We need a long-reach arc welding robot for the integrators who build cells for trailer, chassis and farm machinery shops. It's a six-axis arm, sold complete on its stand with a bought-in torch and wire feeder, about 800 a year. Price is in the middle of the market. They do compare quotes, but a stopped cell costs them more than a slightly dearer robot.

It has to reach 2,006 mm from its upright axis to the wrist centre, with 6 kg on the flange. Count the load's centre as up to 100 mm ahead of the flange and 100 mm to the side. Customers also hang up to 8 kg of their own gear on the elbow. Work lies on tables about 800 mm high. I want 300° of swing round the foot, 170°/s on the three big joints, 360°/s at the wrist, and a return to the same point within 0.1 mm. The arm without its stand must stay under 320 kg, because of the cranes they have. The foot goes on four M16 screws on a 300 mm square, the tool face is ISO 9409-1-40-4-M6, and the stand's bed plate gets welded into the cell's floor frame. The cells have a roof frame. Our existing control cabinet stays: three-phase 200 V, with heavy-duty connectors, size 16B for power and 10B for signals.

It lives in spatter and fume, three shifts a day. It must remember its position for two years switched off. If the control loses the base turn at full speed with the arm stretched, no casting may break. One fitter should be able to change a failed internal cable within a shift. We're machine builders with a good machine shop, but there's no money for permanent steel moulds, and nobody on our line makes electrical terminations.

---

**What 2,006 mm and 6 kg ask of each joint**

I number the joints J1 to J6 from the foot. The shoulder stands 185 mm ahead of J1, the lower arm is 760 mm long, and the wrist is 1,050 mm ahead of the elbow and 150 mm above it. Stretched, that gives 185 + 760 + √(1,050² + 150²) = 2,006 mm.

The worst static case is the arm held out level. I allow 10 kg on the elbow for the 8 kg asked. The moving mass is then about 103 kg with its centre 0.84 m from J2, so J2 must hold roughly 850 N m. J3 holds about 225 N m. Both are estimates until the castings are weighed.

At the wrist the flange face is 100 mm from the centre. The payload's lever is √(200² + 100²) = 224 mm, and 59 N × 0.224 m = 13.2 N m. The wrist's own 2 kg brings J5 to about 14.4 N m. J6 sees 59 N × 0.1 m = 5.9 N m.

**A plain open arm, not a parallel link**

A parallel link would let the J3 motor and reducer, about 14 kg, sit at the shoulder. That saves 14 × 9.81 × 0.76 = 104 N m of J2's 850. The next common size down, 2 kW, gives 6.37 × 145 × 0.8 = 739 N m there, just under the 746 that remain, so the saving buys no smaller drive, and the link adds bearings and crosses the cables. Each joint gets its own drive, in line at J2 and J3.

The lower arm is held on one side, by the reducers' main bearings. A fork would add a second bearing seat at each end, and its outer cheeks would stand where I want the harness to cross the joints.

**Six drives**

Motor torque × ratio × efficiency (0.8 for cycloidal reducers, 0.7 for strain wave) gives these rated values, rounded down:

- J1: 1.5 kW at 147:1, 560 N m and 195°/s. It carries no weight, only inertia.
- J2: 3 kW at 145:1, 1,100 N m against 850, and 200°/s.
- J3: 1 kW at 153:1, 385 N m against 225, and 200°/s.
- J4: 200 W at 83.3:1, 37 N m against about 14, and 420°/s.
- J5: 100 W at 75:1, 16.5 N m against 14.4, and 420°/s.
- J6: 100 W at 50:1, 11 N m against 5.9, and 620°/s.

J2's peak of 3,000 N m, with the arm's weight on the shoulder's 185 mm offset, tilts J1's main bearing with about 3,200 N m. It allows 3,920. At J2, 21 M10 screws hold the arm by friction: 50 kN × 0.15 × 1.296 m of summed radii is 9.7 kN m, three times the peak.

**Cables through J1 and J4**

A motor on J1's axis would be simplest, but it fills the centre. I use a hollow reducer, with the motor beside it driving a 96-tooth gear from 24 teeth, and a 42 mm bore for the harness.

A harness going straight up has about 0.3 m to take 170° of turn, or 570°/m, and its encoder cables bear 427. So 900 mm of it run between two clips, first in a loop on a painted tray round the axis and then up. The worst twist is then an estimated 315°/m. At J4, 440 mm of harness takes 180°: 409°/m of the 501 that its thinner cables bear.

The J5 and J6 motors sit in the wrist support and drive by toothed belts. Behind the elbow they would need two concentric shafts, over 0.7 m long, through J4 and the forearm. Leaving the two of them forward costs J3 only 1.3 kg × 9.81 × 0.84 m = 11 N m. No internal cable crosses J5 or J6.

**Iron below, aluminium above**

With no steel moulds, the large hollow pieces are sand castings, in general with about 1.5° of draft and 3 mm to machine. Base and turret are ductile iron, since they carry the stop's blow. Lower arm, elbow, forearm and wrist are A356. Iron weighs 2.6 times as much, so lower arm and elbow together would gain more than the 47 kg left under the crane limit.

The forearm tube is 136 mm across with 6 mm walls, and 124 mm with 5 mm at its root. About 100 N m there makes 1.9 MPa, so stiffness and a wall that fills matter, not strength.

The covers of base, turret and lower arm are 2 mm laser-cut sheet, and only the motor cover is folded. The elbow's hood and the wrist's covers are cast. Gears are 16MnCr5, hobbed and case hardened. Motors, reducers, bearings, seals, belts, mitre gears, torch, feeder and balancer are bought.

**The runaway at J1**

The stretched arm has about 137 kg m² about J1. At 195°/s (3.4 rad/s) it brings ½ × 137 × 3.4² = 790 J. A rigid stop would pass that into the castings. Instead, a dog under the turret meets the nose of a soft S355 block, 20 × 21 mm, at 171°. The nose folds sideways into a flared slot in the base. I estimate 31 kN on the dog. The fitter turns J1 to 90°, takes off a lid and one screw, and lifts the bent block out. J2 and J3 overrun onto urethane buffers.

**Stand, torch and hose**

The pedestal is a 375 mm square tube with 6 mm walls. It puts the shoulder 1,080 mm above the floor, 280 mm over the table. Under 3,200 N m the tube alone tilts by ML/EI = 3.6 × 10⁻⁵ rad, or 0.07 mm at 2 m. A lighter tube would sway more as the arm brakes.

The torch sits on a shock sensor, with an insulating disc between the sensor and the flange. Its hose stays outside the arm, in a saddle hung from a balancer on the roof frame. The feeder has its own post beside the base.

**Three harnesses, no crimping**

Base, arm and wrist harnesses arrive finished and tested. Four plug pairs join the first two behind the turret's side cover, and two pairs join the others under the elbow's hood. No two pairs in one place are alike. The 200 V supply makes a DC bus of 283 V, so every motor power plug is of the 600 V class. Over J2 and J3 the harness loops in soft jackets held by clamps, and the covers come off without loosening them.

**Assembly and service**

The J1 reducer goes into the turret from below, and the turret onto the base. The J1 motor follows, then the J2 reducer and motor, then the base harness. The lower arm hangs on the shoulder and the elbow on the arm. Forearm and bench-built wrist come last, then the covers. The J4 motor draws out with its pinion and bearing as one, because the teeth pass the bearing's seat.

**Check against the brief**

- Reach: met, 2,006 mm.
- Payload of 6 kg at the stated offsets: met on rated torque. J5 is tightest, 14.4 of 16.5 N m.
- Gear on the elbow: met. At rest, 10 kg load the shelf's 85 × 5 mm root with 98 N × 0.1 m, or 28 MPa of S355's 355.
- Table height: met, with the shoulder 280 mm above it. A torch pointing straight down puts the wrist centre at about that height.
- Swing: met, 340° (300° asked).
- Speeds: met, 195°/s at the slowest large joint (170 asked) and 420°/s at the slowest wrist joint (360 asked).
- Return within 0.1 mm: to be tested.
- Arm under 320 kg: 273 kg by estimate, to be weighed.
- Foot, tool face, bed plate and cabinet connectors: met, with M16 on a 300 mm square, M6 on a 40 mm circle, 25 mm of S235, and sizes 16B and 10B.
- Cabinet's amplifiers: not shown. Their ratings must be compared with the motors' currents, which are highest at J2: 18 A rated, and about three times that at peak.
- Position memory: met, 16 Ah ÷ 0.6 mA is about three years (two asked).
- Runaway at J1: not yet met. The fillet of the stop's slot just reaches the iron's yield by estimate, so it has no reserve, and a motor that still pushes isn't counted. Before release, block, slot and dog must be sized again with the motor's peak push included, so that both castings stay below yield, and tested; this may add weight and widen the battery box, which must still hold both cell packs.
- Spatter, fume and three shifts: covers, seals and jackets are in place; life to be tested.
- Cable change within a shift: to be tested.
- Middle price: not costed. Castings, bought parts and our own hours must be added up.
- 800 a year: the foundry's and our machine shop's capacity must be worked out.

The buffers at J2 and J3 are not proven at full speed, and if one fails, a casting could break and drop the arm. No robot ships until they and the metal behind them are sized for that blow with the motor still pushing, and tested at full speed and load; the joints may lose some travel. The model has neither this change nor the one to J1's stop yet: it still shows the stop, the battery box, the buffers and the metal behind them as they were before resizing.

Weak spots still open: some cover-screw bosses in the turret are thick and unfed, and may be porous; they must be joined to a wall that feeds them, or chilled. Bending J5 also turns J6's drive, which the control must correct; whether the existing cabinet can is still to be checked. The torch hose depends on the balancer paying out freely. If it jams, the hose drags on the torch, so the pull that trips the shock sensor must be worked out.

design.py (build123d, millimetres) builds the pieces and their assembly, and ends with product, the parts list, where each made piece names the folder of its shop programs. Its other words: bodies: what moves as one, the first standing still; joins: how the copies of a body hold; joints: a tree, each at 0 in the pose drawn; couples: gears, screws, belts and cables; cables: drawn only; order: each copy with the way it comes from, and how far; show: about six seconds of the product at work; stands: false if it is held, hung or bolted down; mounted: what a wall, door or bench holds; yearly: how many are made in a year; spec: the ratings, loads, sizes and flows of such a product; drives: what moves each axis; tools: tool points with their payload; unit: two parts of one bought reducer or screw; harnesses: wires and cables with their ends, holds and runs, cut to length. Part 1 of 4:

FILE: design.py
import math
from functools import cache
from typing import NamedTuple

from build123d import *


# ---------------------------------------------------------------- faces and feature tables
def top(z, x=0, y=0):
    return Plane((x, y, z), (1, 0, 0), (0, 0, 1))


def under(z, x=0, y=0):
    return Plane((x, y, z), (1, 0, 0), (0, 0, -1))


def near(y, x=0, z=0):
    return Plane((x, y, z), (1, 0, 0), (0, -1, 0))


def far(y, x=0, z=0):
    return Plane((x, y, z), (1, 0, 0), (0, 1, 0))


def front(x, y=0, z=0):
    return Plane((x, y, z), (0, 1, 0), (1, 0, 0))


def rear(x, y=0, z=0):
    return Plane((x, y, z), (0, -1, 0), (-1, 0, 0))


def slant(x, y, z, angle):
    """A face that looks up, leaning toward +x by the angle."""
    return Plane((x, y, z), (0, 1, 0), (math.sin(math.radians(angle)), 0, math.cos(math.radians(angle))))


def radial(plane, r, angle, z=0):
    """A face that looks outward from a drum about the plane's normal."""
    return Plane(plane.location * Rot(0, 0, angle) * front(r, 0, z).location)


def polar(r, angle):
    return r * math.cos(math.radians(angle)), r * math.sin(math.radians(angle))


def ring(d, count, start=0):
    return [polar(d / 2, start + 360 * k / count) for k in range(count)]


def grid(xs, ys):
    return [(x, y) for k, x in enumerate(xs) for y in (ys[::-1] if k % 2 else ys)]


def rect(x0, x1, y0, y1, r=0):
    return [(x0, y0, r), (x1, y0, r), (x1, y1, r), (x0, y1, r)]


def mirrored(half):
    """An outline from its half below the x axis."""
    return half + [(x, -y, *r) for x, y, *r in half[::-1]]


# Metric threads: pitch, tap drill, clearance hole, ISO 4762 head, key
THREAD = {3: (0.5, 2.5, 3.4, 5.5, 2.5), 4: (0.7, 3.3, 4.5, 7, 3), 5: (0.8, 4.2, 5.5, 8.5, 4), 6: (1, 5, 6.6, 10, 5), 8: (1.25, 6.8, 9, 13, 6),
          10: (1.5, 8.5, 11, 16, 8), 12: (1.75, 10.2, 13.5, 18, 10), 14: (2, 12, 15.5, 21, 12), 16: (2, 14, 18, 24, 14)}
CENTRE = [(0, 0)]


class Bolts(NamedTuple):
    """A set of screws. The plane is the tapped piece's face and looks toward the heads, which lie one grip above it."""
    size: int
    length: float
    grip: float
    points: list
    plane: Plane = Plane.XY
    through: float = 0  # thickness of a wall that is tapped right through

    def on(self, plane):
        return self._replace(plane=plane)

    @property
    def thread_depth(self):
        return self.through or self.length - self.grip + 2 * THREAD[self.size][0]

    @property
    def drill_depth(self):
        return self.through or self.thread_depth + 2 * THREAD[self.size][0]


class Seat(NamedTuple):
    """A bore, sunk from its plane, with a lead-in."""
    plane: Plane
    d: float
    depth: float
    lead: float = 0.5


class Pins(NamedTuple):
    """Dowels, pressed half their length into the piece under the plane; the piece above slides on."""
    size: int
    length: int
    points: list
    plane: Plane

    def on(self, plane):
        return self._replace(plane=plane)

    @property
    def tight(self):
        return [Seat(Plane(self.plane.location * Pos(*p)), self.size, self.length / 2, 0) for p in self.points]

    @property
    def sliding(self):
        return [Seat(Plane(s.plane.location * Rot(180, 0, 0)), s.d + 0.02, s.depth + 1, 0) for s in self.tight]


class Port(NamedTuple):
    """A drilled way, tapped at its mouth for a nipple or a plug."""
    plane: Plane
    depth: float
    size: int = 6

    @property
    def thread(self):
        return Bolts(self.size, self.size + 2, 0, CENTRE, self.plane)

    @property
    def way(self):
        return Seat(self.plane, THREAD[self.size][1], self.depth, 0)


class Motor(NamedTuple):
    """An AC servo motor with brake and absolute encoder; its flange lies on z = 0 and its shaft points to -z."""
    name: str
    frame: float
    length: float
    flange: float
    pilot: float
    circle: float
    screw: int
    shaft: float
    reach: float
    key: float
    grams: float
    encoder_turn: float = 0  # from the power socket to the encoder's


class Reducer(NamedTuple):
    """A reducer unit; its case's flange lies on z = 0. Spans are (from, to) along z."""
    name: str
    flange_d: float
    flange_t: float
    pilot: float
    case: tuple
    out_d: float
    out: tuple  # inner end, bolting face
    bore: float
    case_bolts: Bolts
    out_bolts: Bolts
    shaft: list  # the input's half section
    ratio: float
    grams: tuple  # case, output, input


# ---------------------------------------------------------------- axes
SHOULDER_X, SHOULDER_Z, ARM_L, ELBOW_Z, FORE_L, FLANGE_X = 185, 535, 760, 150, 1050, 100
ARM_LEAN, FORE_RISE, WRIST_BEND = 44, 41, 60
DRAFT, STOCK, PILOT_PLAY = 1.5, 3, 0.02  # pilots sit in H7 seats
PLATE_CHAMFER, EDGE_BREAK = 0.5, 0.3  # on the pedestal's plates, and round the castings' milled faces
# J2 and J3 overrun onto urethane buffers, which they touch at these angles from upright and from square
J2_STOPS, J3_STOPS, PAD_D, PAD_H = (-107.5, 155.5), (-171, 66), 36, 26
ZERO_D = 5  # each axis has two reamed holes, which a pin or a gauge lines up to zero its encoder


def zero_hole(plane, depth=10):
    return Seat(plane, ZERO_D, depth, 0)


def pad_stud(frame, face):
    """The stud of a buffer whose top lies on this face of the link that strikes it."""
    return Bolts(8, 10, 0, CENTRE, Plane(frame * face.location * under(PAD_H).location))


# ---------------------------------------------------------------- motors and reducers
# Rated 4.77, 9.55, 3.18, 0.64 and 0.32 N m at 3000 rpm; M1 and M2 run to 5000 rpm, the others to 6000.
# At 200 degrees a second M2 turns 4833 rpm; with 0.53 N m/A its back EMF is 155 V of the 200.
M1 = Motor("AC servo motor 200 V 1.5 kW", 100, 160, 10, 95, 115, 8, 19, 40, 6, 6300, 90)
M2 = Motor("AC servo motor 200 V 3 kW", 130, 220, 12, 110, 145, 8, 24, 50, 8, 13000)
M3 = Motor("AC servo motor 200 V 1 kW", 100, 145, 10, 95, 115, 8, 19, 36, 6, 4900)
M4 = Motor("AC servo motor 200 V 200 W", 60, 122, 7, 50, 70, 5, 14, 30, 5, 1400, 180)
M5 = Motor("AC servo motor 200 V 100 W", 40, 92, 5, 30, 46, 4, 8, 22, 0, 650)
# J1's main bearing allows 3920 N m; J2's peak of 3000 N m and 110 kg on the shoulder's offset tilt it with 3200.
# Its case hangs face down, and two of its screws straddle the pinion's pocket, with 6 of iron between hole and grease.
J1_MODULE, J1_TEETH, J1_ANGLE, J1_SCREWS = 1.5, (24, 96), 85, 14
R1 = Reducer("hollow cycloidal reducer, RV-120C class", 250, 20, 199, (-18, 42), 176, (-18, 55), 70,
             Bolts(10, 35, 20, ring(230, J1_SCREWS, 180 / J1_SCREWS - J1_ANGLE)), Bolts(12, 35, 18, ring(148, 9)),
             [(27, 40), (35, 40), (35, -19), (46, -19), (46, -26), (32, -26), (32, -31), (27, -31)], 36.75, (7800, 10900, 800))
R2 = Reducer("cycloidal reducer, RV-125N class", 221, 20, 186, (-29, 36), 160, (-29, 51), 40, Bolts(10, 35, 20, ring(204, 16, 11.25)),
             Bolts(10, 40, 24, [polar(r, group + a) for group in (30, 150, 270) for r, angles in ((68, range(-36, 37, 18)), (46, (-14, 14))) for a in angles]),
             [(4.5, 10), (20, 10), (20, -80), (12, -80), (12, -37), (4.5, -37)], 145, (5200, 8100, 600))
R3 = Reducer("cycloidal reducer, RV-40E class", 190, 18, 160, (-32, 36), 132, (-32, 44), 32, Bolts(8, 35, 18, ring(175, 16, 11.25)),
             Bolts(14, 40, 25.5, [(41, 29), (44, 0), (41, -29), (-41, -29), (-44, 0), (-41, 29)]),
             [(3.3, 17), (16, 17), (16, -50), (9.5, -50), (9.5, -20), (3.3, -20)], 153, (3600, 5400, 300))
R4 = Reducer("hollow strain wave reducer size 32", 147, 18, 124, (-12, 36), 108, (-12, 48), 50, Bolts(5, 30, 18, ring(136, 12, 5)), Bolts(6, 25, 13.6, ring(86, 8)),
             [(18, 40), (25, 40), (25, -20), (22, -20), (22, -42), (18, -42)], 50, (1900, 1700, 500))
R5 = Reducer("flat strain wave reducer size 20", 82, 3, 70, (-24, 3), 54, (-2, -27), 28, Bolts(3, 10, 3, ring(76, 10), through=6.5), Bolts(4, 14, 7, ring(40, 6, 30)),
             [(0, -20), (14, -20), (14, 3.5), (4, 3.5), (4, 15), (0, 15)], 50, (330, 250, 90))
R6 = Reducer("flat strain wave reducer size 17", 80, 10, 66, (-18, 10), 58, (-16, 13), 28, Bolts(3, 12, 6, ring(73, 8, 22.5)), Bolts(3, 12, 6, ring(40, 8, 22.5)),
             [(0, 4), (14, 4), (14, -18), (5.5, -18), (5.5, -43), (4, -43), (4, -68), (0, -68)], 50, (260, 220, 90))


def motor_bolts(motor, plane, length):
    return Bolts(motor.screw, length, motor.flange, ring(motor.circle, 4, 45), plane)


# ---------------------------------------------------------------- pedestal
BED, BED_T = rect(-455, 265, -365, 250, 5), 25
FOOT_W, FOOT_T, COLUMN_W, COLUMN_WALL, COLUMN_R, TOP_W, TOP_R, TOP_T, PEDESTAL_H = 480, 25, 375, 6, 24, 388, 14, 22, 520
COLUMN_H = PEDESTAL_H - FOOT_T - TOP_T
FOOT_BOLTS = Bolts(16, 50, FOOT_T + 3, grid((-212, 212), (-212, 212)), top(BED_T), BED_T)
VENT_D = 240
RAIL_D, RAIL_W, RAIL_OUT, RAIL_R, RAIL_Z = 10, 230, 35, 15, 295

# ---------------------------------------------------------------- base: origin on J1 in the mounting face
DRUM_R, DRUM_H, DRUM_WALL, LUG_H = 160, 166, 12, 22
DECK = (94, 120)
BOX_X, BOX_Y, BOX_H = -300, 116, 135
BATTERY_BOX, BATTERY_Z, BATTERY_FLOOR = rect(-298, -202, -102, 102, 8), 181, 137
BATTERY_POCKET = [(-290, 35, 4), (-232, 35, 10), (-210, 65, 4), (-210, 80, 4), (-223, 94, 4), (-277, 94, 4), (-290, 80, 4)]  # one on each side of the stop block
SHEET = 2
ANCHORS = Bolts(16, 45, LUG_H + 3, grid((-150, 150), (-150, 150)), top(0), TOP_T)
LUG_HOLES = ANCHORS._replace(grip=LUG_H)
BASE_PINS = Pins(10, 24, ring(356, 2, 45), top(0))
LID_BOLTS = Bolts(5, 12, SHEET, grid((-289, -211), (-93, 93)), top(BATTERY_Z))
SPARE_BOLT = Bolts(5, 8, 0, CENTRE, Plane(rear(BATTERY_BOX[0][0], 0, BOX_H - 2).location * Rot(-1, 0, 0) * Pos(0, 37)), 7)  # closes a hole in the battery box's back
PANEL_T = 5  # the sockets' screws end inside it
PANEL_BOLTS = Bolts(5, 12, PANEL_T, grid((-104, 0, 104), (12, 122)), rear(BOX_X))
SOCKETS, SOCKET_Z = {"power": (-64, 103), "signal": (-8, 83)}, 67  # place across the connector plate, and screw pitch: housing sizes 16B and 10B
SOCKET_BOLTS = Bolts(4, 8, 4, [(y + a, SOCKET_Z + b) for y, pitch in SOCKETS.values() for a, b in grid((-16, 16), (-pitch / 2, pitch / 2))], rear(BOX_X - PANEL_T), PANEL_T)
RATING_PLATE, RATING_T = rect(-37, 37, -22.5, 22.5, 2), 1
RATING_BOLTS = Bolts(3, 6, RATING_T, grid((-32, 32), (-17.5, 17.5)), Plane(near(-BOX_Y - 3, -252, -STOCK).location * Rot(-DRAFT, 0, 0) * Pos(0, 98)))
GAS_PORT = (56, 92)
BOARD, BOARD_AT, SPACER_H = (48, 46), (-258, 61), 8
BOARD_HOLES = grid((-20, 20), (-19, 19))
SPACER_STUDS = Bolts(3, 5, 0, BOARD_HOLES, top(BATTERY_FLOOR, *BOARD_AT))
BOARD_T, CELL_Y, SOCKET_H, PLUG_L = 1.6, 14, 28, 84
BOARD_BOLTS = Bolts(3, 6, BOARD_T, BOARD_HOLES, top(BATTERY_FLOOR + SPACER_H, *BOARD_AT))
CLIP_BOLT = Bolts(4, 8, 3, CENTRE, top(BATTERY_FLOOR, -256, -64))
CELL_D, CELL_L, CELL_X = 18.5, 51, 21.5  # packs of two ER18505 cells stand on edge in the clip, staggered to suit the pocket
CELL_Z = 2 + CELL_D / 2
BATTERY_WAY = Seat(top(BATTERY_FLOOR, -223, 72), 18, 13, 0)
# J1's stop: a soft steel block lies in a slot through the battery box, and a dog under the turret meets its nose at 171 degrees. At full speed 790 J arrive:
# the nose folds 51 degrees at most into the slot's flare, at 0.7 to 1.1 kN m. The strongest S355 takes 31 kN for that, and presses the throat with 56: the fillet
# of the dog then bears 250 MPa, and that of the slot just reaches the 320 at which both castings yield (EN-GJS-500-7), with no set to speak of.
STOP_W, STOP_Z, STOP_H, STOP_TAIL, STOP_NOSE, STOP_FIN = 20, 146, 21, -283, -170, (-252, -240)  # the fin closes the slot up to the lid
STOP_THROAT, STOP_FLARE, FLARE_L, STOP_PLAY, SLOT_FILLET = -235, 54, 52, 0.4, 4
STOP_TOP, SLOT_Y = STOP_Z + STOP_H, (STOP_W + STOP_PLAY) / 2
STOP_BLOCK = [(STOP_TAIL, STOP_Z), (STOP_NOSE, STOP_Z), (STOP_NOSE, STOP_TOP, 2), (STOP_FIN[1], STOP_TOP, 4), *((x, BATTERY_Z - 0.5, 2) for x in STOP_FIN[::-1]),
              (STOP_FIN[0], STOP_TOP, 4), (STOP_TAIL, STOP_TOP, 2)]
FLARE_Y = FLARE_L * math.tan(math.radians(STOP_FLARE))
STOP_SLOT = mirrored([(STOP_TAIL - 8, -SLOT_Y, 8.5), (STOP_THROAT, -SLOT_Y, 10), (STOP_THROAT + FLARE_L, -SLOT_Y - FLARE_Y, 8.5)])
STOP_BOLTS = Bolts(8, 35, STOP_H, CENTRE, top(STOP_Z, -274), 22)
LEAD_CHANNEL = rect(-286, STOP_FIN[0] - 2, -45, 45, 4)  # takes the cells' leads over the block
DOG, DOG_LUG, DOG_H, DOG_ROOT = rect(164, 196, -18, 18, 15), rect(160, 199, -22, 22, 18), 16, 2.5
SKIRT_NOTCH = [(-44, 165, 12), (44, 165, 12), (64, 200), (-64, 200)]
J1_CASE = under(170)
J1_OUT = J1_CASE.offset(R1.out[1])
J1_TUBE = (50, 42, DECK[0] + 3, 244, J1_OUT.origin.Z)  # outside, bore, from, to, collar
BASE_SEATS = [Seat(top(DECK[1]), R1.out_d + PILOT_PLAY, DECK[1] - J1_OUT.origin.Z), Seat(top(J1_OUT.origin.Z), J1_TUBE[0], 22)]
POST_H = 45  # hexagon posts that the harness is tied to
# Between two clips, J1 winds a loop of the harness that glides on a tray round its axis. Clip and earth screws face the connector plate's opening
CLIP_BORE, CLIP_EYE = 19, (21, 12.5)
BASE_CLIP = Bolts(6, 16, 2, CENTRE, Plane((-98, -36, 45), (0, 0, -1), (-1, 0, 0)), 15)
TRAY_D, TRAY_BOLTS = 296, Bolts(5, 12, SHEET, ring(280, 3), under(9))
TRAY_SEAT = Seat(under(0), TRAY_D + 2, TRAY_BOLTS.plane.origin.Z, 0)
BOX_END = -166  # the drum's wall, inside the connector box
EARTH_BOLTS, EARTH_SPOT = Bolts(5, 8, 1, [(y, 102) for y in (-78, -34, -12)], rear(BOX_END + 2)), 16  # supply, lower arm and forearm
J1_ZERO = polar(DRUM_R - DRUM_WALL / 2, 56)
BASE_ZERO = zero_hole(top(DRUM_H, *J1_ZERO))

# ---------------------------------------------------------------- turret: same origin as the base
SKIRT_R, SKIRT_Z = 188, 194
DOME_R, DOME_Z, J1_PAD_Z, J1_PAD = 128, 225, 234, rect(-54, 53, -54, 53, 20)  # over the J1 gears
TOWER = [(-208, 0, 150), (-181, -70, 14), (74, -70, 8), (74, 158, 12), (-135, 158, 50)]
TOWER_ROOM = [(-197, 0, 125), (-174, -59, 8), (65, -59, 8), (65, 147, 8), (-128, 147, 42)]
TOWER_LOW, TOWER_HIGH, TOWER_STEP = 363, 413, -62  # the cover climbs at 45 degrees from the step
SIDE_BOX, SIDE_Y = [(-153, 190, 5), (200, 190, 5), (200, 274, 8), (39, 341, 12), (-153, 294, 8)], -203
SIDE_ROOM, SIDE_BACK = [(-143, 200, 8), (190, 200, 8), (190, 267, 8), (38, 330, 8), (-143, 286, 8)], -88
SIDE_WINDOW = [(-80, 215, 12), (56, 215, 12), (56, 326, 20), (-80, 298, 12)]  # into the motor room; it climbs with the gable, and leaves no heavy lintel
NECK_WINDOW = [(-54, 240, 8), (88, 240, 8), (62, 322, 15), (-50, 322, 15)]  # from the motor room into the neck, wide enough to leave no feather edge
SIDE_BOLTS = Bolts(6, 16, SHEET, [(-141, 285), (-141, 202), (29, 202), (188, 202), (188, 266), (41, 329), (-30, 313)], near(SIDE_Y))
SIDE_RIBS = [SIDE_BOLTS.points[k] for k in (0, 1, 3)]  # these corner bosses run through to the back wall, which feeds them
BLANK_X = -154
BLANK_BOLTS = Bolts(5, 8, SHEET, grid((126, 188), (214, 272)), rear(BLANK_X))
EAR_R, EAR_Y = 126, (-76, 45)
# z, x from, x to, y from, y to, corner radius
NECK = [(180, 10, 181, -72, 122, 60), (240, 30, 192, -72, 108, 55), (320, 62, 234, -72, 82, 45), (400, 86, 274, -71, 55, 34), (470, 90, 296, -69, 39, 26), (535, 90, 298, -66, 32, 24)]
J1_MOTOR = top(J1_PAD_Z, *polar(J1_MODULE * sum(J1_TEETH) / 2, J1_ANGLE))
J2_CASE, J2_MOTOR = near(-42, SHOULDER_X, SHOULDER_Z), far(EAR_Y[1], SHOULDER_X, SHOULDER_Z)
J1_MOTOR_BOLTS, J2_MOTOR_BOLTS = motor_bolts(M1, J1_MOTOR, 20), motor_bolts(M2, J2_MOTOR, 25)
J1_SEAT, J1_PILOT, J1_SEAL = Seat(J1_CASE, R1.pilot + PILOT_PLAY, 20, 1), Seat(J1_MOTOR, M1.pilot + PILOT_PLAY, 6, 0), Seat(top(J1_PAD_Z), 65, 8)
J2_SEATS = [Seat(near(EAR_Y[0], SHOULDER_X, SHOULDER_Z), R2.flange_d + 2, 34), Seat(J2_CASE, R2.pilot + PILOT_PLAY, 32, 1)]
J2_PILOT, J2_FACE = Seat(J2_MOTOR, M2.pilot + PILOT_PLAY, 24), 236
TURRET_MOUTH = slant(120, -176, 306, 25)
EYES = [Bolts(12, 20, 0, CENTRE, top(338, 7, -200)), Bolts(12, 20, SHEET, CENTRE, top(TOWER_LOW, -105, 138))]
EYE_LUG_W = 34  # the near eye stands on a lug that reaches through a notch in the side cover
HOIST_EYE = Bolts(12, 20, 0, CENTRE, top(SHOULDER_Z + EAR_R - 0.5, SHOULDER_X))  # takes the third sling's eye for hoisting, with the arm folded back
ARM_SIDE = 86
TURRET_PADS = [pad_stud(Pos(SHOULDER_X, 0, SHOULDER_Z) * Rot(0, angle, 0), side) for angle, side in zip(J2_STOPS, (rear(-ARM_SIDE, -126, 358), front(ARM_SIDE, -120, 250)))]
TOWER_BOLTS = [Bolts(6, 16, SHEET, [(-180, -42), (-171, 58)], top(TOWER_LOW)), Bolts(6, 16, SHEET, [(26, -61), (64, 10), (64, 149)], top(TOWER_HIGH))]
TURRET_POSTS = Bolts(6, 8, 0, [(-70, -48)], top(DOME_Z))
TOWER_CLIP = Bolts(6, 16, 2, CENTRE, Plane((-98, -48, 326), (*polar(1, 106), 0), (0, 0, 1)))
TOWER_POSTS = Bolts(6, 8, 0, CENTRE, far(158, 40, 330), 11)
GLAND_D, GLAND_PITCH, GLAND_BORE = 32, 1.5, 10.5  # the hole passes a finished plug, and the split gland closes round the leads behind it
J2_WAY = Seat(far(158, -70, 316), GLAND_D, 12, 0)
J2_ZERO = polar(117, 67.5)
TURRET_ZEROS = [zero_hole(under(J1_CASE.origin.Z, *J1_ZERO), 26), zero_hole(near(EAR_Y[0], SHOULDER_X + J2_ZERO[0], SHOULDER_Z + J2_ZERO[1]))]

# ---------------------------------------------------------------- clamps: one on the casting at each end of a spatter jacket
JACKET_D, CLAMP_W, CLAMP_H, CLAMP_AXIS, CLAMP_SPAN = 46, 58, 57, 30, (-8, 24)
LINER_BORE, LINER_D = 13, 20  # a slit rubber grommet between clamp and harness
CLAMP_SEATS = [Seat(far(CLAMP_SPAN[1], 0, CLAMP_AXIS), d, depth, lead) for d, depth, lead in ((JACKET_D - 1, 16, 1), (LINER_D, CLAMP_SPAN[1] - CLAMP_SPAN[0], 0))]  # on the jacket, and on the liner
CLAMP_BOLTS = Bolts(5, 50, 40, [(-14, 0), (14, 0)])  # at 6.5 kN each head bears with 200 MPa, and 6061-T6 takes 300
CAP_BOLTS = Bolts(5, 12, SHEET, [(-23, 0), (23, 0)], top(CLAMP_H))  # through the covers
CLAMP_BLOCK, CLAMP_CAP = rect(-CLAMP_W / 2, CLAMP_W / 2, 0, CLAMP_AXIS), rect(-CLAMP_W / 2, CLAMP_W / 2, CLAMP_AXIS, CLAMP_H)
SNOUT_CAP = [(x, z, 24 * (z == CLAMP_H)) for x, z, _ in CLAMP_CAP]
CLAMP_PAD, CLAMP_POCKET = rect(-31, 31, -10, 26, 4), rect(-CLAMP_W / 2 - 0.2, CLAMP_W / 2 + 0.2, -21, 42, 10.5)
TURRET_CLAMP = Plane(TURRET_MOUTH.from_local_coords((CLAMP_AXIS, 0, -CLAMP_SPAN[1])), -TURRET_MOUTH.y_dir, (0, -1, 0))

# ---------------------------------------------------------------- lower arm: origin on J2, z along the arm
ARM_PARTING, ARM_FACE = -94, -185
HUB2, HUB3 = (104, -80, -134), (92, -66, -112)  # radius, inner face, rim
# z, half width, outer y, inner y, bevel
ARM = [(0, 100, -128, -83, 6), (55, 98, -152, -83, 9), (128, 92, -188, -82, 12), (200, 88, -188, -81, 12), (300, 86, -188, -80, 11), (470, 86, -188, -68, 11),
       (576, 86, -188, -68, 11), (635, 87, -160, -68, 9), (700, 88, -120, -68, 7), (760, 88, -108, -69, 5)]
# z, half width, floor
CHANNEL = [(0, 80, -118), (60, 76, -118), (128, 66, -126), (300, 62, -126), (560, 62, -126), (630, 62, -110), (700, 62, -98), (760, 62, -98)]
ARM_ROOM, ARM_WINDOWS = (76, -118, -90, 150, 570), (250, 460)  # half width, y from, y to, z from, z to
J2_OUT, J3_OUT = near(J2_CASE.origin.Y - R2.out[1]), near(-28 - R3.out[1], 0, ARM_L)
ARM_DISHES, HUB_BOSS_D = [Seat(near(-119), 160, 4, 0), Seat(near(-99, 0, ARM_L), 130, 4, 0)], 24
JACK_BOLT = Bolts(6, 8, 0, [(0, -48)], ARM_DISHES[1].plane.offset(-ARM_DISHES[1].depth), 23)  # closes the hole in which a long screw jacks the elbow off
HUB_WASHERS = (10.5, 20, 0, 2), (15, 28, 0, 2.5)  # 300 HV; they keep the heads from sinking into the aluminium
HUB_HOLES = [r.out_bolts.on(plane)._replace(grip=r.out_bolts.grip - washer[-1]) for r, plane, washer in zip((R2, R3), (J2_OUT, J3_OUT), HUB_WASHERS)]
ARM_EARTH = Bolts(5, 8, 1, CENTRE, near(-128, -20, 350), 10)
ARM_SEATS = [Seat(far(HUB2[1]), R2.out_d + PILOT_PLAY, 13), Seat(far(HUB3[1], 0, ARM_L), R3.out_d + PILOT_PLAY, 6)]
ARM_COVER = rect(-72, 72, 130, 574, 6)
ARM_BOLTS = Bolts(6, 16, SHEET, grid((-60, 60), (143, 365, 561)), near(ARM_FACE))
ARM_CLAMPS = [Plane((0, ARM_FACE + CLAMP_H, z), (way, 0, 0), (0, -1, 0)) for z, way in ((174, -1), (528, 1))]
ARM_MOUNT = Bolts(8, 10, 0, [(-20, 0), (20, 0)], far(-77, 0, 180), 14)  # a pad for the user's fittings
ZERO_BOLTS = Bolts(5, 12, SHEET, [(0, -20), (0, 20)], rear(-94, -86, ARM_L + 26))
ARM_ZEROS = [zero_hole(near(-128, *J2_ZERO), 48), zero_hole(ZERO_BOLTS.plane)]  # the zero plate keeps the second one clean

# ---------------------------------------------------------------- elbow: origin on J3, x along the forearm
WEB = [(-107, -107, 104), (107, -107, 104), (107, 40, 30), (200, 40, 6), (200, 290, 6), (163, 290, 10), (-107, 46, 30)]
WEB_POCKET = [(-85, 51, 10), (158, 51, 10), (158, 271, 10)]
WEB_Y, WEB_LOW = (-62, 45), -20
HOOD_BOX, HOOD_Y = [(146, 140, 30), (200, 36, 12), (284, 36, 12), (288, 292, 12), (168, 292, 12)], -108
HOOD_BLOCK, BLOCK_DRAFT = [(143, 140, 32), (198, 33, 14), (287, 33, 14), (291, 294, 14), (166, 294, 14)], 1.1
BARREL_R, BARREL_X = 88, (170, 330)
J3_CASE, J3_MOTOR = near(-28), far(28)
J4_MODULE, J4_TEETH, J4_ANGLE = 1, (33, 55), 50
J4_OFFSET = polar(J4_MODULE * sum(J4_TEETH) / 2, J4_ANGLE)
J4_CASE, J4_MOTOR = front(310, 0, ELBOW_Z), rear(BARREL_X[0], J4_OFFSET[0], ELBOW_Z + J4_OFFSET[1])
BULKHEAD = (250, 262)  # between cable chamber and grease
J4_TUBE = (32, 26, BULKHEAD[0] - 4, 376, BULKHEAD[1])
J3_MOTOR_BOLTS, J4_MOTOR_BOLTS = motor_bolts(M3, J3_MOTOR, 20), motor_bolts(M4, J4_MOTOR, 20)
J3_SEATS = [Seat(near(WEB_Y[0]), R3.flange_d + 2, 34), Seat(J3_CASE, R3.pilot + PILOT_PLAY, 34, 1)]
J3_RECESS, J3_PILOT = Seat(far(32), 146, 4, 0), Seat(J3_MOTOR, M3.pilot + PILOT_PLAY, 19)
J4_SEATS = [Seat(front(BARREL_X[1], 0, ELBOW_Z), R4.flange_d + 1, 20), Seat(J4_CASE, R4.pilot + PILOT_PLAY, 48, 1), Seat(front(BULKHEAD[1], 0, ELBOW_Z), J4_TUBE[0], 12)]
# The pinion's bearing floats in its seat, in an O-ring that keeps it from creeping and the grease in; the teeth pass the seat, so motor, pinion and bearing draw out as one
J4_BEARING = Seat(rear(BULKHEAD[0], J4_MOTOR.origin.Y, J4_MOTOR.origin.Z), 37 + PILOT_PLAY, 12, 1)
J4_SEAT_RING, SEAT_CORD, SEAT_GROOVE_D, SEAT_GROOVE_W = J4_BEARING.plane.offset(-8.5), 1.5, 39.4, 2
J4_PILOT = Seat(J4_MOTOR, M4.pilot + PILOT_PLAY, 4)
TUNNEL, TUNNEL_D = Seat(J4_MOTOR, 41, BULKHEAD[0] - BARREL_X[0], 0), 50  # keeps the wires off the pinion's shaft
COLLAR_BOLTS = Bolts(4, 45, 37, ring(162, 6), front(BARREL_X[1], 0, ELBOW_Z))
COLLAR_PINS = Pins(4, 10, ring(162, 2, 30), COLLAR_BOLTS.plane)
J4_ZERO = (135, 31)  # angle, and distance from the collar's face
COLLAR_PORTS = [Port(radial(top(0), BARREL_R, angle, J4_ZERO[1]), 22) for angle in (J4_ZERO[0], 45)]  # the zero hole, and a vent between the seals
HOOD_T, HOOD_TOP, SNOUT_TOP = 7, -160, -173
HOOD_SPOT_D, HOOD_SPOT_DEPTH = 12, 1.5  # spot faces under the screw heads
HOOD = [(168, 140, 20), (190, 66, 14), (254, 66, 14), (254, 269, 14), (178, 269, 14)]
HOOD_ROOM = [(173, 141, 15), (194, 71, 10), (249, 71, 10), (249, 264, 10), (183, 264, 10)]
HOOD_BOLTS = Bolts(6, 20, HOOD_T - HOOD_SPOT_DEPTH, [(274, 280), (182, 281), (157, 150), (216, 49), (268, 49), (275, 164)], near(HOOD_Y))
HOOD_WINDOW = rect(184, 248, 108, 255, 10)
SNOUT = slant(150, HOOD_Y - CLAMP_AXIS, 82, -130)
HOOD_CLAMP = Plane(SNOUT.from_local_coords((CLAMP_AXIS, 0, -36)), -SNOUT.y_dir, (0, -1, 0))
BRACKET_Z, BRACKET_T, BRACKET_NOSE = 295, 5, 228  # carries 10 kg of equipment
BRACKET_BOLTS = Bolts(6, 16, BRACKET_T, grid((188, 216), (-28, 16)), top(BRACKET_Z))
ELBOW_WAY = Seat(rear(BARREL_X[0] - STOCK - 2, 53, 129), GLAND_D, 18, 0)
ELBOW_POSTS = Bolts(6, 8, 0, CENTRE, near(-42, 208, 243))
ELBOW_ZERO = Port(Plane(rear(WEB[0][0], 0, 26).location * Rot(0, DRAFT, 0) * Pos(16, 0)), 20)  # a gauge bridges from here to the hole under the zero plate
# buffers on the lower arm's inner face: the web's slanted back strikes the first, its underside the second
WEB_BACK = slant(WEB[-1][0], 0, WEB[-1][1], -math.degrees(math.atan2(WEB[-2][1] - WEB[-1][1], WEB[-2][0] - WEB[-1][0])))
ARM_PADS = [pad_stud(Pos(0, 0, ARM_L) * Rot(0, angle, 0), Plane(face.location * Rot(0, -DRAFT, 0) * Pos(-42, along)))
            for angle, face, along in zip(J3_STOPS, (WEB_BACK, slant(0, 0, WEB[2][1], 180)), (-178, 158))]

# ---------------------------------------------------------------- forearm: origin on J4 above J3
TUBE_R, TUBE_WALL, TUBE_X, BAND_R, BAND_L = 68, 6, (354, 655), 69.5, 26
ROOT_D, ROOT_L, SPIGOT_D, MOUTH_R = 124, 28, 110, 51  # the mouth lets the reducer's screws and their key straight in
TRACK_D, TRACK_L = 130, 18  # the hardened sleeve under the collar's seal
WASHER_M6 = (6.4, 12, 0, 1.6)
J4_OUT = front(J4_CASE.origin.X + R4.out[1])
TUBE_LUG = Plane(front(TUBE_X[1] - 2).location * Rot(0, 0, 22.5))
TUBE_POSTS = Bolts(6, 8, 0, [(24, 0)], TUBE_LUG)
TUBE_EARTH = Bolts(5, 8, 1, [(41, 0)], TUBE_LUG.offset(-2))
TUBE_ZERO = zero_hole(radial(front(BARREL_X[1]), ROOT_D / 2, *J4_ZERO), 6)
WRIST_ANGLES, SCALLOP_R, SCALLOP_D, SCALLOP_L = (0, 68, 112, 180, 248, 292), 75.5, 40, 28
WRIST_BOLTS = Bolts(6, 30, 14.6, [polar(62, a) for a in WRIST_ANGLES], front(TUBE_X[1]))
WRIST_PIN_R, WRIST_PIN_ANGLE = 62, 34
WRIST_PINS = Pins(4, 10, [polar(WRIST_PIN_R, WRIST_PIN_ANGLE)], WRIST_BOLTS.plane)
ROOT_HOLES, WRIST_HOLES = (b._replace(grip=b.grip - WASHER_M6[-1]) for b in (R4.out_bolts.on(J4_OUT), WRIST_BOLTS.on(front(TUBE_X[1] - FORE_L))))

# ---------------------------------------------------------------- wrist support and wrist body: origin at the wrist centre
WRIST_ROOT, WRIST_H, WRIST_Y, FORK_Y, FORK_X, COVER_Y = TUBE_X[1] - FORE_L, 48, 56, 41.5, -128, 70
FORK_R, FORK_CHAMFER = 8, 1
WRIST_WINDOW = rect(-306, -138, -38, 38, 10)
BELT_PITCH, PULLEY_TEETH, BELT_W = 3, (24, 36), 6
PULLEY_L, PULLEY_RIM, PULLEY_WASHER = 12, (4.2, 5), (26, 1.5)
MOTOR_Y, PLATE_T, PULLEY_Y, BELT_TAKE_UP = 41, 5, 51.5, 5
BELT_Y = PULLEY_Y + (PULLEY_RIM[1] + PULLEY_L - BELT_W) / 2
J5_MOTOR, J6_MOTOR = near(MOTOR_Y, -164.9), far(-MOTOR_Y, -249)  # belts 420-3M and 570-3M
PLATE_BOLTS = [Bolts(5, 12, PLATE_T, [(0, -31), (0, 31)], plane) for plane in (far(MOTOR_Y, J5_MOTOR.origin.X), near(-MOTOR_Y, J6_MOTOR.origin.X))]
J5_CASE, J6_CASE = far(48), front(76)
J5_OUT = near(J5_CASE.origin.Y + R5.out[1])
HOUSING_BOLTS = Bolts(3, 16, 10, ring(54, 6), near(-40))
COVER_POINTS = grid((-300, -200, -46), (-41.5, 41.5))
COVER_EDGE, COVER_ROOM = mirrored([(-318, -30, 12), (-304, -47, 12), (47, -47, 46)]), mirrored([(-310, -22, 14), (-298, -35, 14), (39, -35, 34)])
GASKET_T = 1
COVER_BOLTS = [Bolts(4, 12, 4 + GASKET_T, COVER_POINTS, plane) for plane in (near(-WRIST_Y), far(WRIST_Y))]
# J5's seats are bored in line from the near side, in the fork and in the body. The 6812's outer ring floats in its cheek with 0.03 of play
J5_SPIGOT = (32, 5)  # on the reducer's output
CHEEK_SEATS = {"far": [Seat(far(WRIST_Y), R5.flange_d + 1, 8), Seat(J5_CASE, R5.pilot + PILOT_PLAY, 6.5, 0.3)], "near": [Seat(near(-WRIST_Y), 78.03, 15)]}
BODY_R, BODY_Y, SNOUT_R = 44, 40, 40
BODY_SEATS = {"far": [Seat(far(BODY_Y), 72, 16.5), Seat(far(23.5), R5.out_d + 1, 2.5, 0)], "near": [Seat(near(-BODY_Y), 48, 54, 0.3), Seat(far(J5_OUT.origin.Y), J5_SPIGOT[0] + PILOT_PLAY, 7, 0.3)],
              "front": [Seat(J6_CASE, R6.pilot + PILOT_PLAY, 20), Seat(front(50), 22 + PILOT_PLAY, 30, 1)]}
# a pin through the near cheek zeroes J5; a gauge from the body's second hole to the flange's dowel zeroes J6
CHEEK_ZERO, BODY_ZEROS = Seat(near(-WRIST_Y, 43.5), 4, 15, 0), [Seat(near(-BODY_Y, x), 4, 6, 0) for x in (43.5, 52.5)]
TOOL_BOLTS = Bolts(6, 20, 12, ring(40, 4, 45), front(FLANGE_X), 11)  # ISO 9409-1-40-4-M6

# ---------------------------------------------------------------- grease rooms
# J1 to J4 have an O-ring on the reducer's case, J1 to J3 another inside the carrier's screws; lip seals run on both cable tubes and on the cross shaft.
# Motors and bevel housing sit on liquid gasket. Grease goes in on the motor's side of each cycloidal reducer, and out on the carrier's side.
FACE_GROOVE_W, FACE_GROOVE_DEPTH = 3, 1.5  # for a 2 mm cord
FACE_SEALS = {1: (top(J1_OUT.origin.Z), 55), 2: (far(J2_OUT.origin.Y), 33), 3: (far(J3_OUT.origin.Y, 0, ARM_L), 26)}  # face, mean radius
INLETS = {1: Port(far(158, J1_MOTOR.origin.X, 210), 47), 2: Port(Plane(J2_MOTOR.location * Pos(74, 0)), 27), 3: Port(Plane(J3_MOTOR.location * Pos(0, 62)), 19),
          4: Port(radial(J4_CASE, BARREL_R, 30, -26), 27), "mitre": Port(radial(near(0), BODY_R + 0.2, 135), 21)}
OUTLETS = {1: Port(radial(top(104), DRUM_R + 2, 100), DRUM_R + 2 - R1.bore / 2, 12), 2: Port(ARM_DISHES[0].plane, 26), 3: Port(ARM_DISHES[1].plane, 27),
           4: Port(radial(J4_CASE, BARREL_R, -40, -26), 27), "mitre": Port(radial(near(0), BODY_R + 0.2, 270), 21)}
J1_DRAIN = Seat(top(J1_OUT.origin.Z, *polar(R1.bore / 2, 100)), 12, 16.5, 0)

# ---------------------------------------------------------------- gears, pulleys, shafts and bearings
BACKLASH, FLAT, KEYWAY_TO, O_RING_Z = 0.06, 0.5, 12.3, -8
GROOVE_R, GROOVE_DEPTH, TIP_R = 0.95, 1.3, 0.3  # HTD 3M, for belt teeth 1.2 high
KEY_W, KEY_L, KEY_SUNK, KEY_WAY = 3, 8, 1.8, 1.4  # DIN 6885 A, 3 wide as on servo shafts of 8, with its depths in shaft and hub
BEARINGS = {"608": (8, 12.5, 22, 7), "688": (8, 10.6, 16, 5), "6805": (25, 28.8, 37, 7), "6812": (60, 66, 78, 10)}  # bore, inner ring, outside, width
J1_PINION = dict(outside=[(19.5, 0), (19.5, 18), (15.5, 18), (15.5, 29.5), (15, 30)], inside=[(9.5, 0), (9.5, 29.5), (10, 30)], teeth=(0, 18))
J1_GEAR = dict(outside=[(73.5, 0), (73.5, 16)], inside=[(32.5, 0), (32.01, 0.5), (32.01, 16)], teeth=(0, 16))
J4_PINION = dict(outside=[(11.5, 0), (12, 0.5), (12, 77), (12.502, 78.5), (12.502, 86), (14, 86), (14, 90), (17.5, 90), (17.5, 104)], teeth=(90, 104))
J4_PINION_BORE = Seat(under(0), M4.shaft, 26)
J4_KEY_SLOT_W = M4.key + 0.07  # D10, the sliding fit of DIN 6885
J4_KEY_SLOT = rear(-5), rect(-J4_KEY_SLOT_W / 2, J4_KEY_SLOT_W / 2, -5, 25, 2.2)  # the motor's key drives through this slot; the set screws only keep the pinion on
J4_GEAR = dict(outside=[(28.5, 0), (28.5, 11), (26.1, 11), (26.1, 22)], inside=[(22, 0), (22, 21.5), (22.5, 22)], teeth=(0, 11))
J4_HUB = 16.5  # key and set screw, from the gear's face
SHAFT_END, CROSS_BEARINGS, CROSS_SEAL = MOTOR_Y + M5.reach, (26, 46.5), (10, 14, 3)
CROSS_SHAFT = dict(outside=[(3.6, 8), (4, 8.4), (4, 31), (5, 31), (5, 45.5), (4.7, 46.5), (4, 46.5), (4, SHAFT_END - 0.4), (3.6, SHAFT_END)])
PULLEY_BOLT = Bolts(3, 6, PULLEY_Y + PULLEY_L + PULLEY_WASHER[1] - SHAFT_END, CENTRE)  # draws each pulley against its shoulder
MITRE_PIN, MITRE_PIN_BORE = Seat(far(8, 0, 20), 3, 16, 0), 1.8  # spring pin ISO 8752, as fitted
CROSS_SEAT = 16.02  # 16 F7, for 688 bearings; the one at the gear takes its thrust on a shoulder, the other stands clear of its seat's floor
BEVEL_HOUSING = dict(outside=[(12.5, 26.5), (13, 27), (13, 36), (23.5, 36), (23.99, 36.5), (23.99, 40), (32, 40), (32, 41.5), (30.005, 41.5), (30.005, 49.5), (29.5, 50), (14, 50), (14, 51)],
                     inside=[(8.3, 26.5), (CROSS_SEAT / 2, 26.8), (CROSS_SEAT / 2, 31), (6.5, 31), (6.5, 42.5), (7, 42.5), (7, 45.9), (7.2, 46.2), (CROSS_SEAT / 2, 46.2), (CROSS_SEAT / 2, 50.7), (8.3, 51)])
GEAR_BOLTS = Bolts(5, 16, 10, ring(80, 6))
INPUT_BOLTS = {R1.name: GEAR_BOLTS._replace(plane=under(-26), through=7), R5.name: PULLEY_BOLT.on(top(SHAFT_END - J5_CASE.origin.Y))}
SHAFT_BOLTS = {M2: Bolts(8, 60, 47, CENTRE, under(-M2.reach)), M3: Bolts(6, 50, 37, CENTRE, under(-M3.reach)), M5: PULLEY_BOLT.on(under(-M5.reach))}
WRIST_MOTOR_BOLTS = motor_bolts(M5, top(0), 10)._replace(through=PLATE_T)
J1_GRUB, J4_GRUBS, J4_GEAR_GRUB = Bolts(5, 6, 0, CENTRE, far(15.5, 0, 24)), Bolts(4, 5, 0, [(0, -4), (0, 4)], far(12, 0, 17)), Bolts(4, 5, 0, CENTRE, far(26.5, 0, J4_HUB))

# ---------------------------------------------------------------- tool, in the wrist body's frame
DISC_D, DISC_T, SENSOR_L, SENSOR_PORT = 80, 24, 96, 35
SENSOR_BOLTS = Bolts(5, 20, 8, ring(68, 4), front(FLANGE_X + DISC_T))
HOLDER_X, HOLDER_T = FLANGE_X + DISC_T + SENSOR_L, 20
HOLDER_BOLTS = Bolts(6, 20, 10, [(0, -18), (0, 18)], front(HOLDER_X))
HOLDER_PINS = Pins(4, 10, [(5, -9), (5, 9)], HOLDER_BOLTS.plane)  # off the middle, so that the arm fits one way round
TORCH_AT, TORCH_TILT, TORCH_GRIP, TORCH_TAIL = (408, 112), 30, 36, -230
NECK_D, NECK_START, NECK_RUN, NECK_R, NECK_BEND, NOZZLE_L = 18, 40, (44, 32), 70, 36, 84
FLANGE_T, DOWEL_R = 13, 20
TOOL_FLANGE = dict(outside=[(31, 0), (31.5, 0.5), (31.5, 6.5), (31, 7), (24.99, 7), (24.99, 12.5), (24.5, FLANGE_T)],
                   inside=[(29.02, 0), (29.02, 2), (12.5, 2), (12.5, 12.5), (13, FLANGE_T)])  # pilots 50 h8 and 25 H7
DISC = dict(outside=[(12, -4), (12.47, -3.5), (12.47, 0), (DISC_D / 2 - 1, 0), (DISC_D / 2, 1), (DISC_D / 2, DISC_T - 1), (DISC_D / 2 - 1, DISC_T)])
DISC_HOLES = TOOL_BOLTS.on(top(0))._replace(grip=TOOL_BOLTS.grip - WASHER_M6[-1])
FLANGE_DOWEL, DISC_DOWEL = Seat(top(FLANGE_T, DOWEL_R), 6, 7, 0), Seat(under(0, DOWEL_R), 6.1, 7, 0)
TORCH_CLAMP, TORCH_CLAMP_L, TORCH_SLIT = rect(-24, 24, -34, 34), 48, 4
TORCH_SEAT = Seat(front(TORCH_CLAMP_L / 2), TORCH_GRIP, TORCH_CLAMP_L)
TORCH_BOLTS = Bolts(5, 20, 10, [(3, 0), (17, 0)], under(-34))
TORCH_PINS, TORCH_KEY = Pins(4, 10, [(-19, 0), (10, 5.5)], TORCH_BOLTS.plane), Pins(4, 10, [(16, -16)], rear(-TORCH_CLAMP_L / 2))
PINCH_BOLTS = Bolts(5, 40, 26, [(-12, 0), (12, 0)], near(TORCH_SLIT / 2, 0, 26))

# ---------------------------------------------------------------- feeder and balancer
FEEDER_AT, FEEDER_Z, STAND_W, STAND_T = (-235, 560), 640, 80, 10
STAND_PLATE, STAND_POST = rect(-85, 85, -75, 75, 8), (STAND_W, 4, 8, FEEDER_Z - 2 * STAND_T)

FEEDER_BOLTS = Bolts(10, 25, STAND_T, grid((-60, 60), (-55, 55)), under(0))
SADDLE_AT, SADDLE_EYE, BALANCER_RISE = (25, 200, 2262), 30, 243

BASE = Pos(0, 0, BED_T + PEDESTAL_H)
LOWER = BASE * Pos(SHOULDER_X, 0, SHOULDER_Z) * Rot(0, -ARM_LEAN, 0)
ELBOW = LOWER * Pos(0, 0, ARM_L) * Rot(0, ARM_LEAN - FORE_RISE, 0)
FORE = ELBOW * Pos(0, 0, ELBOW_Z)
WRIST = FORE * Pos(FORE_L, 0, 0)
HAND = WRIST * Rot(0, WRIST_BEND, 0)
TORCH = Pos(TORCH_AT[0], 0, TORCH_AT[1]) * Rot(0, TORCH_TILT, 0)
TORCH_HEAD = Plane(TORCH * TORCH_BOLTS.plane.location)


# ================================================================ modelling helpers
CUT, KEEP = Mode.SUBTRACT, Mode.INTERSECT


def outline(corners):
    """A face in XY through corners (x, y) or (x, y, radius)."""
    points, arcs = [Vector(*c[:2]) for c in corners], []
    for k, corner in enumerate(corners):
        p, r = points[k], corner[2] if len(corner) > 2 else 0
        a, b = (points[k - 1] - p).normalized(), (points[(k + 1) % len(points)] - p).normalized()
        half = math.radians(a.get_angle(b)) / 2
        arcs.append((p + a * (r / math.tan(half)), p + (a + b).normalized() * (r / math.sin(half) - r), p + b * (r / math.tan(half))) if r else (p,))
    edges = []
    for before, arc in zip(arcs[-1:] + arcs, arcs):
        if (arc[0] - before[-1]).length > 1e-6:
            edges.append(Edge.make_line(before[-1], arc[0]))
        if len(arc) == 3:
            edges.append(Edge.make_three_point_arc(*arc))
    face = Face(Wire(edges))
    return face if face.normal_at().Z > 0 else -face


def prism(plane, corners, height, draft=0, edge=0):
    """The outline drawn out from its plane (backward if negative), narrowing by the draft, its far edge rounded."""
    face, way = plane * outline(corners), plane.z_dir * height
    solid = Solid.extrude_taper(face if height > 0 else -face, way, draft) if draft else Solid.extrude(face, way)
    return solid.fillet(edge, solid.faces().sort_by(Axis(plane.origin, way))[-1].edges()) if edge else solid


def spun(plane, section):
    """A half section (r, z) or (r, z, radius), turned about the plane's normal."""
    return plane * Solid.revolve(Plane.XZ * outline(section), 360, Axis.Z)


def rods(plane, points, d, start, end):
    return [Solid.make_cylinder(d / 2, end - start, Plane(plane.from_local_coords((x, y, start)), plane.x_dir, plane.z_dir)) for x, y in points]


def bosses(plane, points, d, start, end, draft=2):
    """Cones that have the diameter d at their end and widen toward their start."""
    grow = (end - start) * math.tan(math.radians(draft))
    return [Solid.make_cone(d / 2 + grow, d / 2, end - start, Plane(plane.from_local_coords((x, y, start)), plane.x_dir, plane.z_dir)) for x, y in points]


def flowing(rows, section, count=24):
    """A loft along z through even sections, on curves that pass through the rows and never overshoot them."""
    rates = [[(v - u) / (b[0] - a[0]) for u, v in zip(a, b)] for a, b in zip(rows, rows[1:])]
    slopes = [rates[0], *([2 * p * q / (p + q) if p * q > 0 else 0 for p, q in zip(a, b)] for a, b in zip(rates, rates[1:])), rates[-1]]
    wires = []
    for i in range(count):
        z = rows[0][0] + (rows[-1][0] - rows[0][0]) * i / (count - 1)
        k = min(sum(row[0] <= z for row in rows), len(rows) - 1) - 1
        h = rows[k + 1][0] - rows[k][0]
        t = (z - rows[k][0]) / h
        row = [(1 + 2 * t) * (1 - t) ** 2 * a + t * (1 - t) ** 2 * h * p + t * t * (3 - 2 * t) * b + t * t * (t - 1) * h * q
               for a, b, p, q in zip(rows[k], rows[k + 1], slopes[k], slopes[k + 1])]
        wires.append(top(z) * outline(section(*row[1:])).outer_wire())
    return Solid.make_loft(wires)


def tap(*sets):
    holes = []
    for b in sets:
        r, core = b.size / 2, THREAD[b.size][1] / 2
        hole = spun(top(0), [(0, 0), (r, 0), (r, -b.thread_depth), *([] if b.through else [(core, -b.thread_depth), (core, -b.drill_depth)]), (0, -b.drill_depth)])
        holes += [b.plane.location * Pos(x, y) * hole for x, y in b.points]
    add(holes, mode=CUT)


def clear(b, counterbore=0, depth=0):
    add(rods(b.plane, b.points, THREAD[b.size][2], 0, b.grip), mode=CUT)
    if counterbore:
        add(rods(b.plane, b.points, counterbore, b.grip, b.grip + depth), mode=CUT)


def bore(*seats):
    for s in seats:
        r = s.d / 2
        mouth = [(r, -s.lead), (r + s.lead, 0)] if s.lead else [(r, 0)]
        add(spun(s.plane, [(0, 0), (0, -s.depth), (r, -s.depth), *mouth]), mode=CUT)


def ream(*seats):
    """Reamed holes, with a millimetre to spare for the reamer's lead."""
    bore(*(s._replace(depth=s.depth + 1) for s in seats))


def drill_ports(*ports):
    tap(*(p.thread for p in ports))
    bore(*(p.way for p in ports))


def face_groove(plane, r):
    add(spun(plane, rect(r - FACE_GROOVE_W / 2, r + FACE_GROOVE_W / 2, -FACE_GROOVE_DEPTH, 0)), mode=CUT)


def bare_spots(b, d=20):
    """Spot faces, kept free of paint, under earth lugs."""
    return [Seat(Plane(b.plane.location * Pos(x, y, 2)), d, 2, 0) for x, y in b.points]


def skim(plane, corners=rect(-900, 900, -900, 900), stock=12):
    """Faces off what stands above the plane within the outline."""
    add(prism(plane, corners, stock), mode=CUT)


def join(part, solid, radius):
    """Adds a solid, and blends the seam."""
    before = part.part
    add(solid)
    fillet(new_edges(before, solid, combined=part.part), radius)


def blend(part, radius, *points):
    """Fillets the seam next to each point."""
    for p in points:
        fillet(part.edges().sort_by_distance(p)[0], radius)


def plate(plane, corners, thickness, *sets):
    with BuildPart() as part:
        extrude(plane * outline(corners), thickness)
        for b in sets:
            clear(b)
    return part.part


# ================================================================ base
@cache
def base_casting():
    with BuildPart() as part:
        add(spun(top(0), [(0, -STOCK), (DRUM_R + 4, -STOCK), (DRUM_R, DRUM_H, 3), (DRUM_R - DRUM_WALL, DRUM_H, 3), (DRUM_R - DRUM_WALL - 2, DECK[1], 6), (0, DECK[1])]))
        join(part, prism(top(-STOCK), rect(BOX_X - 6, -96, -BOX_Y - 3, BOX_Y + 3, 8), BOX_H + STOCK, DRAFT, 3) - rods(top(0), CENTRE, 2 * DRUM_R - 10, DECK[1] - 5, DRUM_H), 5)
        add(prism(top(-STOCK), rect(BOX_X - 5, -100, -BOX_Y - 9, BOX_Y + 9, 7), 18, DRAFT, 5))
        join(part, prism(top(BOX_H - 2), BATTERY_BOX, BATTERY_Z - BOX_H + 4, 1), 4)
        for side in (1, -1):
            add(prism(top(BATTERY_Z + 2), [(x, side * y, r) for x, y, r in BATTERY_POCKET], BATTERY_FLOOR - BATTERY_Z - 2, DRAFT, 2), mode=CUT)
        add(prism(top(BATTERY_Z + 2), LEAD_CHANNEL, STOP_TOP - BATTERY_Z - 2, DRAFT, 2), mode=CUT)
        add(prism(top(BATTERY_Z + 2, STOP_THROAT), [(0, 0, 8), (FLARE_L, -FLARE_Y, 8), (FLARE_L, FLARE_Y, 8)], STOP_Z + STOCK - BATTERY_Z - 2, DRAFT, SLOT_FILLET), mode=CUT)
        reach = math.hypot(*ANCHORS.points[0])
        with PolarLocations(0, 4, 45):
            add(prism(top(-STOCK), mirrored([(125, -72, 6), (reach + 29, -22, 26)]), LUG_H + STOCK + 2, 3, 3))
        blend(part, 5, *((x, way * y, z) for x, y, z in ((-234, 119, 15), (116, 116, 24)) for way in (1, -1)))
        add(bosses(top(0), ring(280, 4, 45), 38, LUG_H, DECK[1] - 2, 19))  # gussets over the lugs, blended into drum, box and lugs
        seams = ((114, 114, 111), (135, 135, 24), (-91, 134, 69), (-131, 117, 66), (-117, 147, 24))
        fillet([part.edges().sort_by_distance((x, side * y, z))[0] for x, y, z in seams for side in (1, -1)], 5)
    return part.part


@cache
def base_core():
    with BuildPart() as part:
        add(spun(top(0), [(0, -STOCK), (DRUM_R - DRUM_WALL + 2, -STOCK), (DRUM_R - DRUM_WALL, DECK[0], 8), (22, DECK[0]), (22, DECK[1]), (0, DECK[1])]))
        add(prism(near(BOX_Y - 10), [(BOX_X + 14, 9, 5), (-90, 9), (-90, DECK[0] - 6), (BOX_END, DECK[0] - 6, 5), (BOX_END, BOX_H - 11, 5), (BOX_X + 14, BOX_H - 11, 5)], 2 * BOX_Y - 20))
        add(prism(rear(BOX_X + 16), rect(-94, 94, 20, 114, 10), 24))
        add(prism(Plane(BASE_CLIP.plane.origin).offset(-11), rect(0, BASE_CLIP.through, -12, 12, 4), DECK[0]), mode=CUT)
        add(bosses(TRAY_BOLTS.plane, ring(TRAY_D - 4, 3), 30, -DECK[0], 2), mode=CUT)
    return part.part


def make_base():
    with BuildPart() as part:
        add(base_casting())
        add(base_core(), mode=CUT)
        skim(under(0))
        skim(rear(BOX_X))
        skim(top(BATTERY_Z))
        add(prism(top(BATTERY_Z), STOP_SLOT, STOP_Z - BATTERY_Z, 0, SLOT_FILLET), mode=CUT)
        bore(*BASE_SEATS, TRAY_SEAT, BATTERY_WAY, J1_DRAIN, *bare_spots(EARTH_BOLTS, EARTH_SPOT))
        ream(*BASE_PINS.sliding, BASE_ZERO)
        drill_ports(OUTLETS[1])
        face_groove(*FACE_SEALS[1])
        clear(LUG_HOLES, 36, 3)
        clear(R1.out_bolts.on(J1_OUT), 22, 4)
        tap(LID_BOLTS, PANEL_BOLTS, SPACER_STUDS, STOP_BOLTS, BASE_CLIP, TRAY_BOLTS, EARTH_BOLTS, CLIP_BOLT, RATING_BOLTS, SPARE_BOLT)
    return part.part


def make_battery_lid():
    return plate(LID_BOLTS.plane, rect(-297, -203, -101, 101, 7), SHEET, LID_BOLTS)


def make_connector_plate():
    with BuildPart() as part:
        add(plate(PANEL_BOLTS.plane, rect(-113, 113, 3, 131, 5), PANEL_T, PANEL_BOLTS))
        for y, pitch in SOCKETS.values():
            add(prism(PANEL_BOLTS.plane, rect(y - 17.5, y + 17.5, SOCKET_Z - pitch / 2 + 9, SOCKET_Z + pitch / 2 - 9, 3), PANEL_T), mode=CUT)
        add(rods(PANEL_BOLTS.plane, [GAS_PORT], 20, 0, PANEL_T), mode=CUT)
        tap(SOCKET_BOLTS)
    return part.part


def make_rating_plate():
    return plate(top(0), RATING_PLATE, RATING_T, RATING_BOLTS.on(top(0)))


def make_stop_block():
    with BuildPart() as part:
        extrude(near(0) * outline(STOP_BLOCK), STOP_W / 2, both=True)
        chamfer(part.edges().filter_by(Axis.X).group_by(Axis.Z)[0], SLOT_FILLET)
        clear(STOP_BOLTS)
    return part.part


def make_cable_tray():
    with BuildPart() as part:
        with BuildSketch(TRAY_BOLTS.plane):
            Circle(TRAY_D / 2)
        extrude(amount=SHEET)
        clear(TRAY_BOLTS)
    return part.part


# ================================================================ turret
def neck_section(x0, x1, y0, y1, r, wall=0):
    x0, x1, y0, y1, r = x0 + wall, x1 - wall, y0 + wall, y1 - wall, r - wall
    return [(x0, 0), (x0 + 3, y0, r * 0.6), (x1 - 3, y0, r), (x1, 0), (x1 - y1 / 5, y1, r), (x0 + 4, y1, r * 0.6)]


def pad_recess(wall=0):
    """The notch in the side box's front corner, for the forward buffer."""
    return prism(TURRET_PADS[1].plane.offset(-wall), rect(-28 - wall, 28 + wall, -70, 70), 70)


def eye_lug(margin=0, r=0):
    """The lug as seen on the side cover, open at the top."""
    x, _, z = EYES[0].plane.origin
    return rect(x - EYE_LUG_W / 2 - margin, x + EYE_LUG_W / 2 + margin, z - EYE_LUG_W - margin, z + 20, r)


@cache
def turret_casting():
    with BuildPart() as tower:
        add(prism(top(SKIRT_Z - 8), TOWER, TOWER_HIGH))
        steps = [(-220, SKIRT_Z - 9), (78, SKIRT_Z - 9), (78, TOWER_HIGH), (TOWER_STEP + TOWER_HIGH - TOWER_LOW + 2, TOWER_HIGH), (TOWER_STEP + 2, TOWER_LOW), (-220, TOWER_LOW)]
        add(prism(near(200), steps, 400), mode=KEEP)
        add(spun(top(0), [(0, 170), (SKIRT_R - 5, 170), (SKIRT_R - 5, 235, 60), (SKIRT_R + 22, 330, 60), (SKIRT_R + 22, 430), (0, 430)]), mode=KEEP)
    with BuildPart() as dog:
        add(prism(J1_CASE, DOG_LUG, -18))
        join(dog, prism(J1_CASE.offset(-2), DOG, DOG_H + 2, 1), DOG_ROOT)
    with BuildPart() as part:
        add(spun(far(0, SHOULDER_X, SHOULDER_Z), [(0, EAR_Y[0] - STOCK), (EAR_R - 2, EAR_Y[0] - STOCK, 6), (EAR_R + 0.5, 0), (EAR_R - 1, EAR_Y[1] + STOCK, 20), (0, EAR_Y[1] + STOCK)]))
        add(flowing(NECK, neck_section, 12))
        low = J1_CASE.origin.Z
        add(spun(top(0), [(0, low - STOCK), (136, low - STOCK), (139, low), (SKIRT_R, low), (SKIRT_R, SKIRT_Z, 4), (0, SKIRT_Z)]))
        add(prism(top(low), SKIRT_NOTCH, SKIRT_Z - low), mode=CUT)
        add(dog.part)
        add(tower.part)
        add(prism(near(-20), SIDE_BOX, -SIDE_Y + STOCK - 20) - pad_recess())
        add(prism(rear(BLANK_X + 4), rect(115, -SIDE_Y - 3, 202, 284, 5), 4))
        add([prism(EYES[0].plane, square(EYE_LUG_W, 12), -EYE_LUG_W, 0, 6), *rods(TURRET_PADS[0].plane, CENTRE, PAD_D + 2, -26, 0)])
        # the seams between neck, tower and skirt stay sharp
        blend(part, 8, (-56, -70, 318))
        blend(part, 3, (-126, -108, 301))
    return part.part
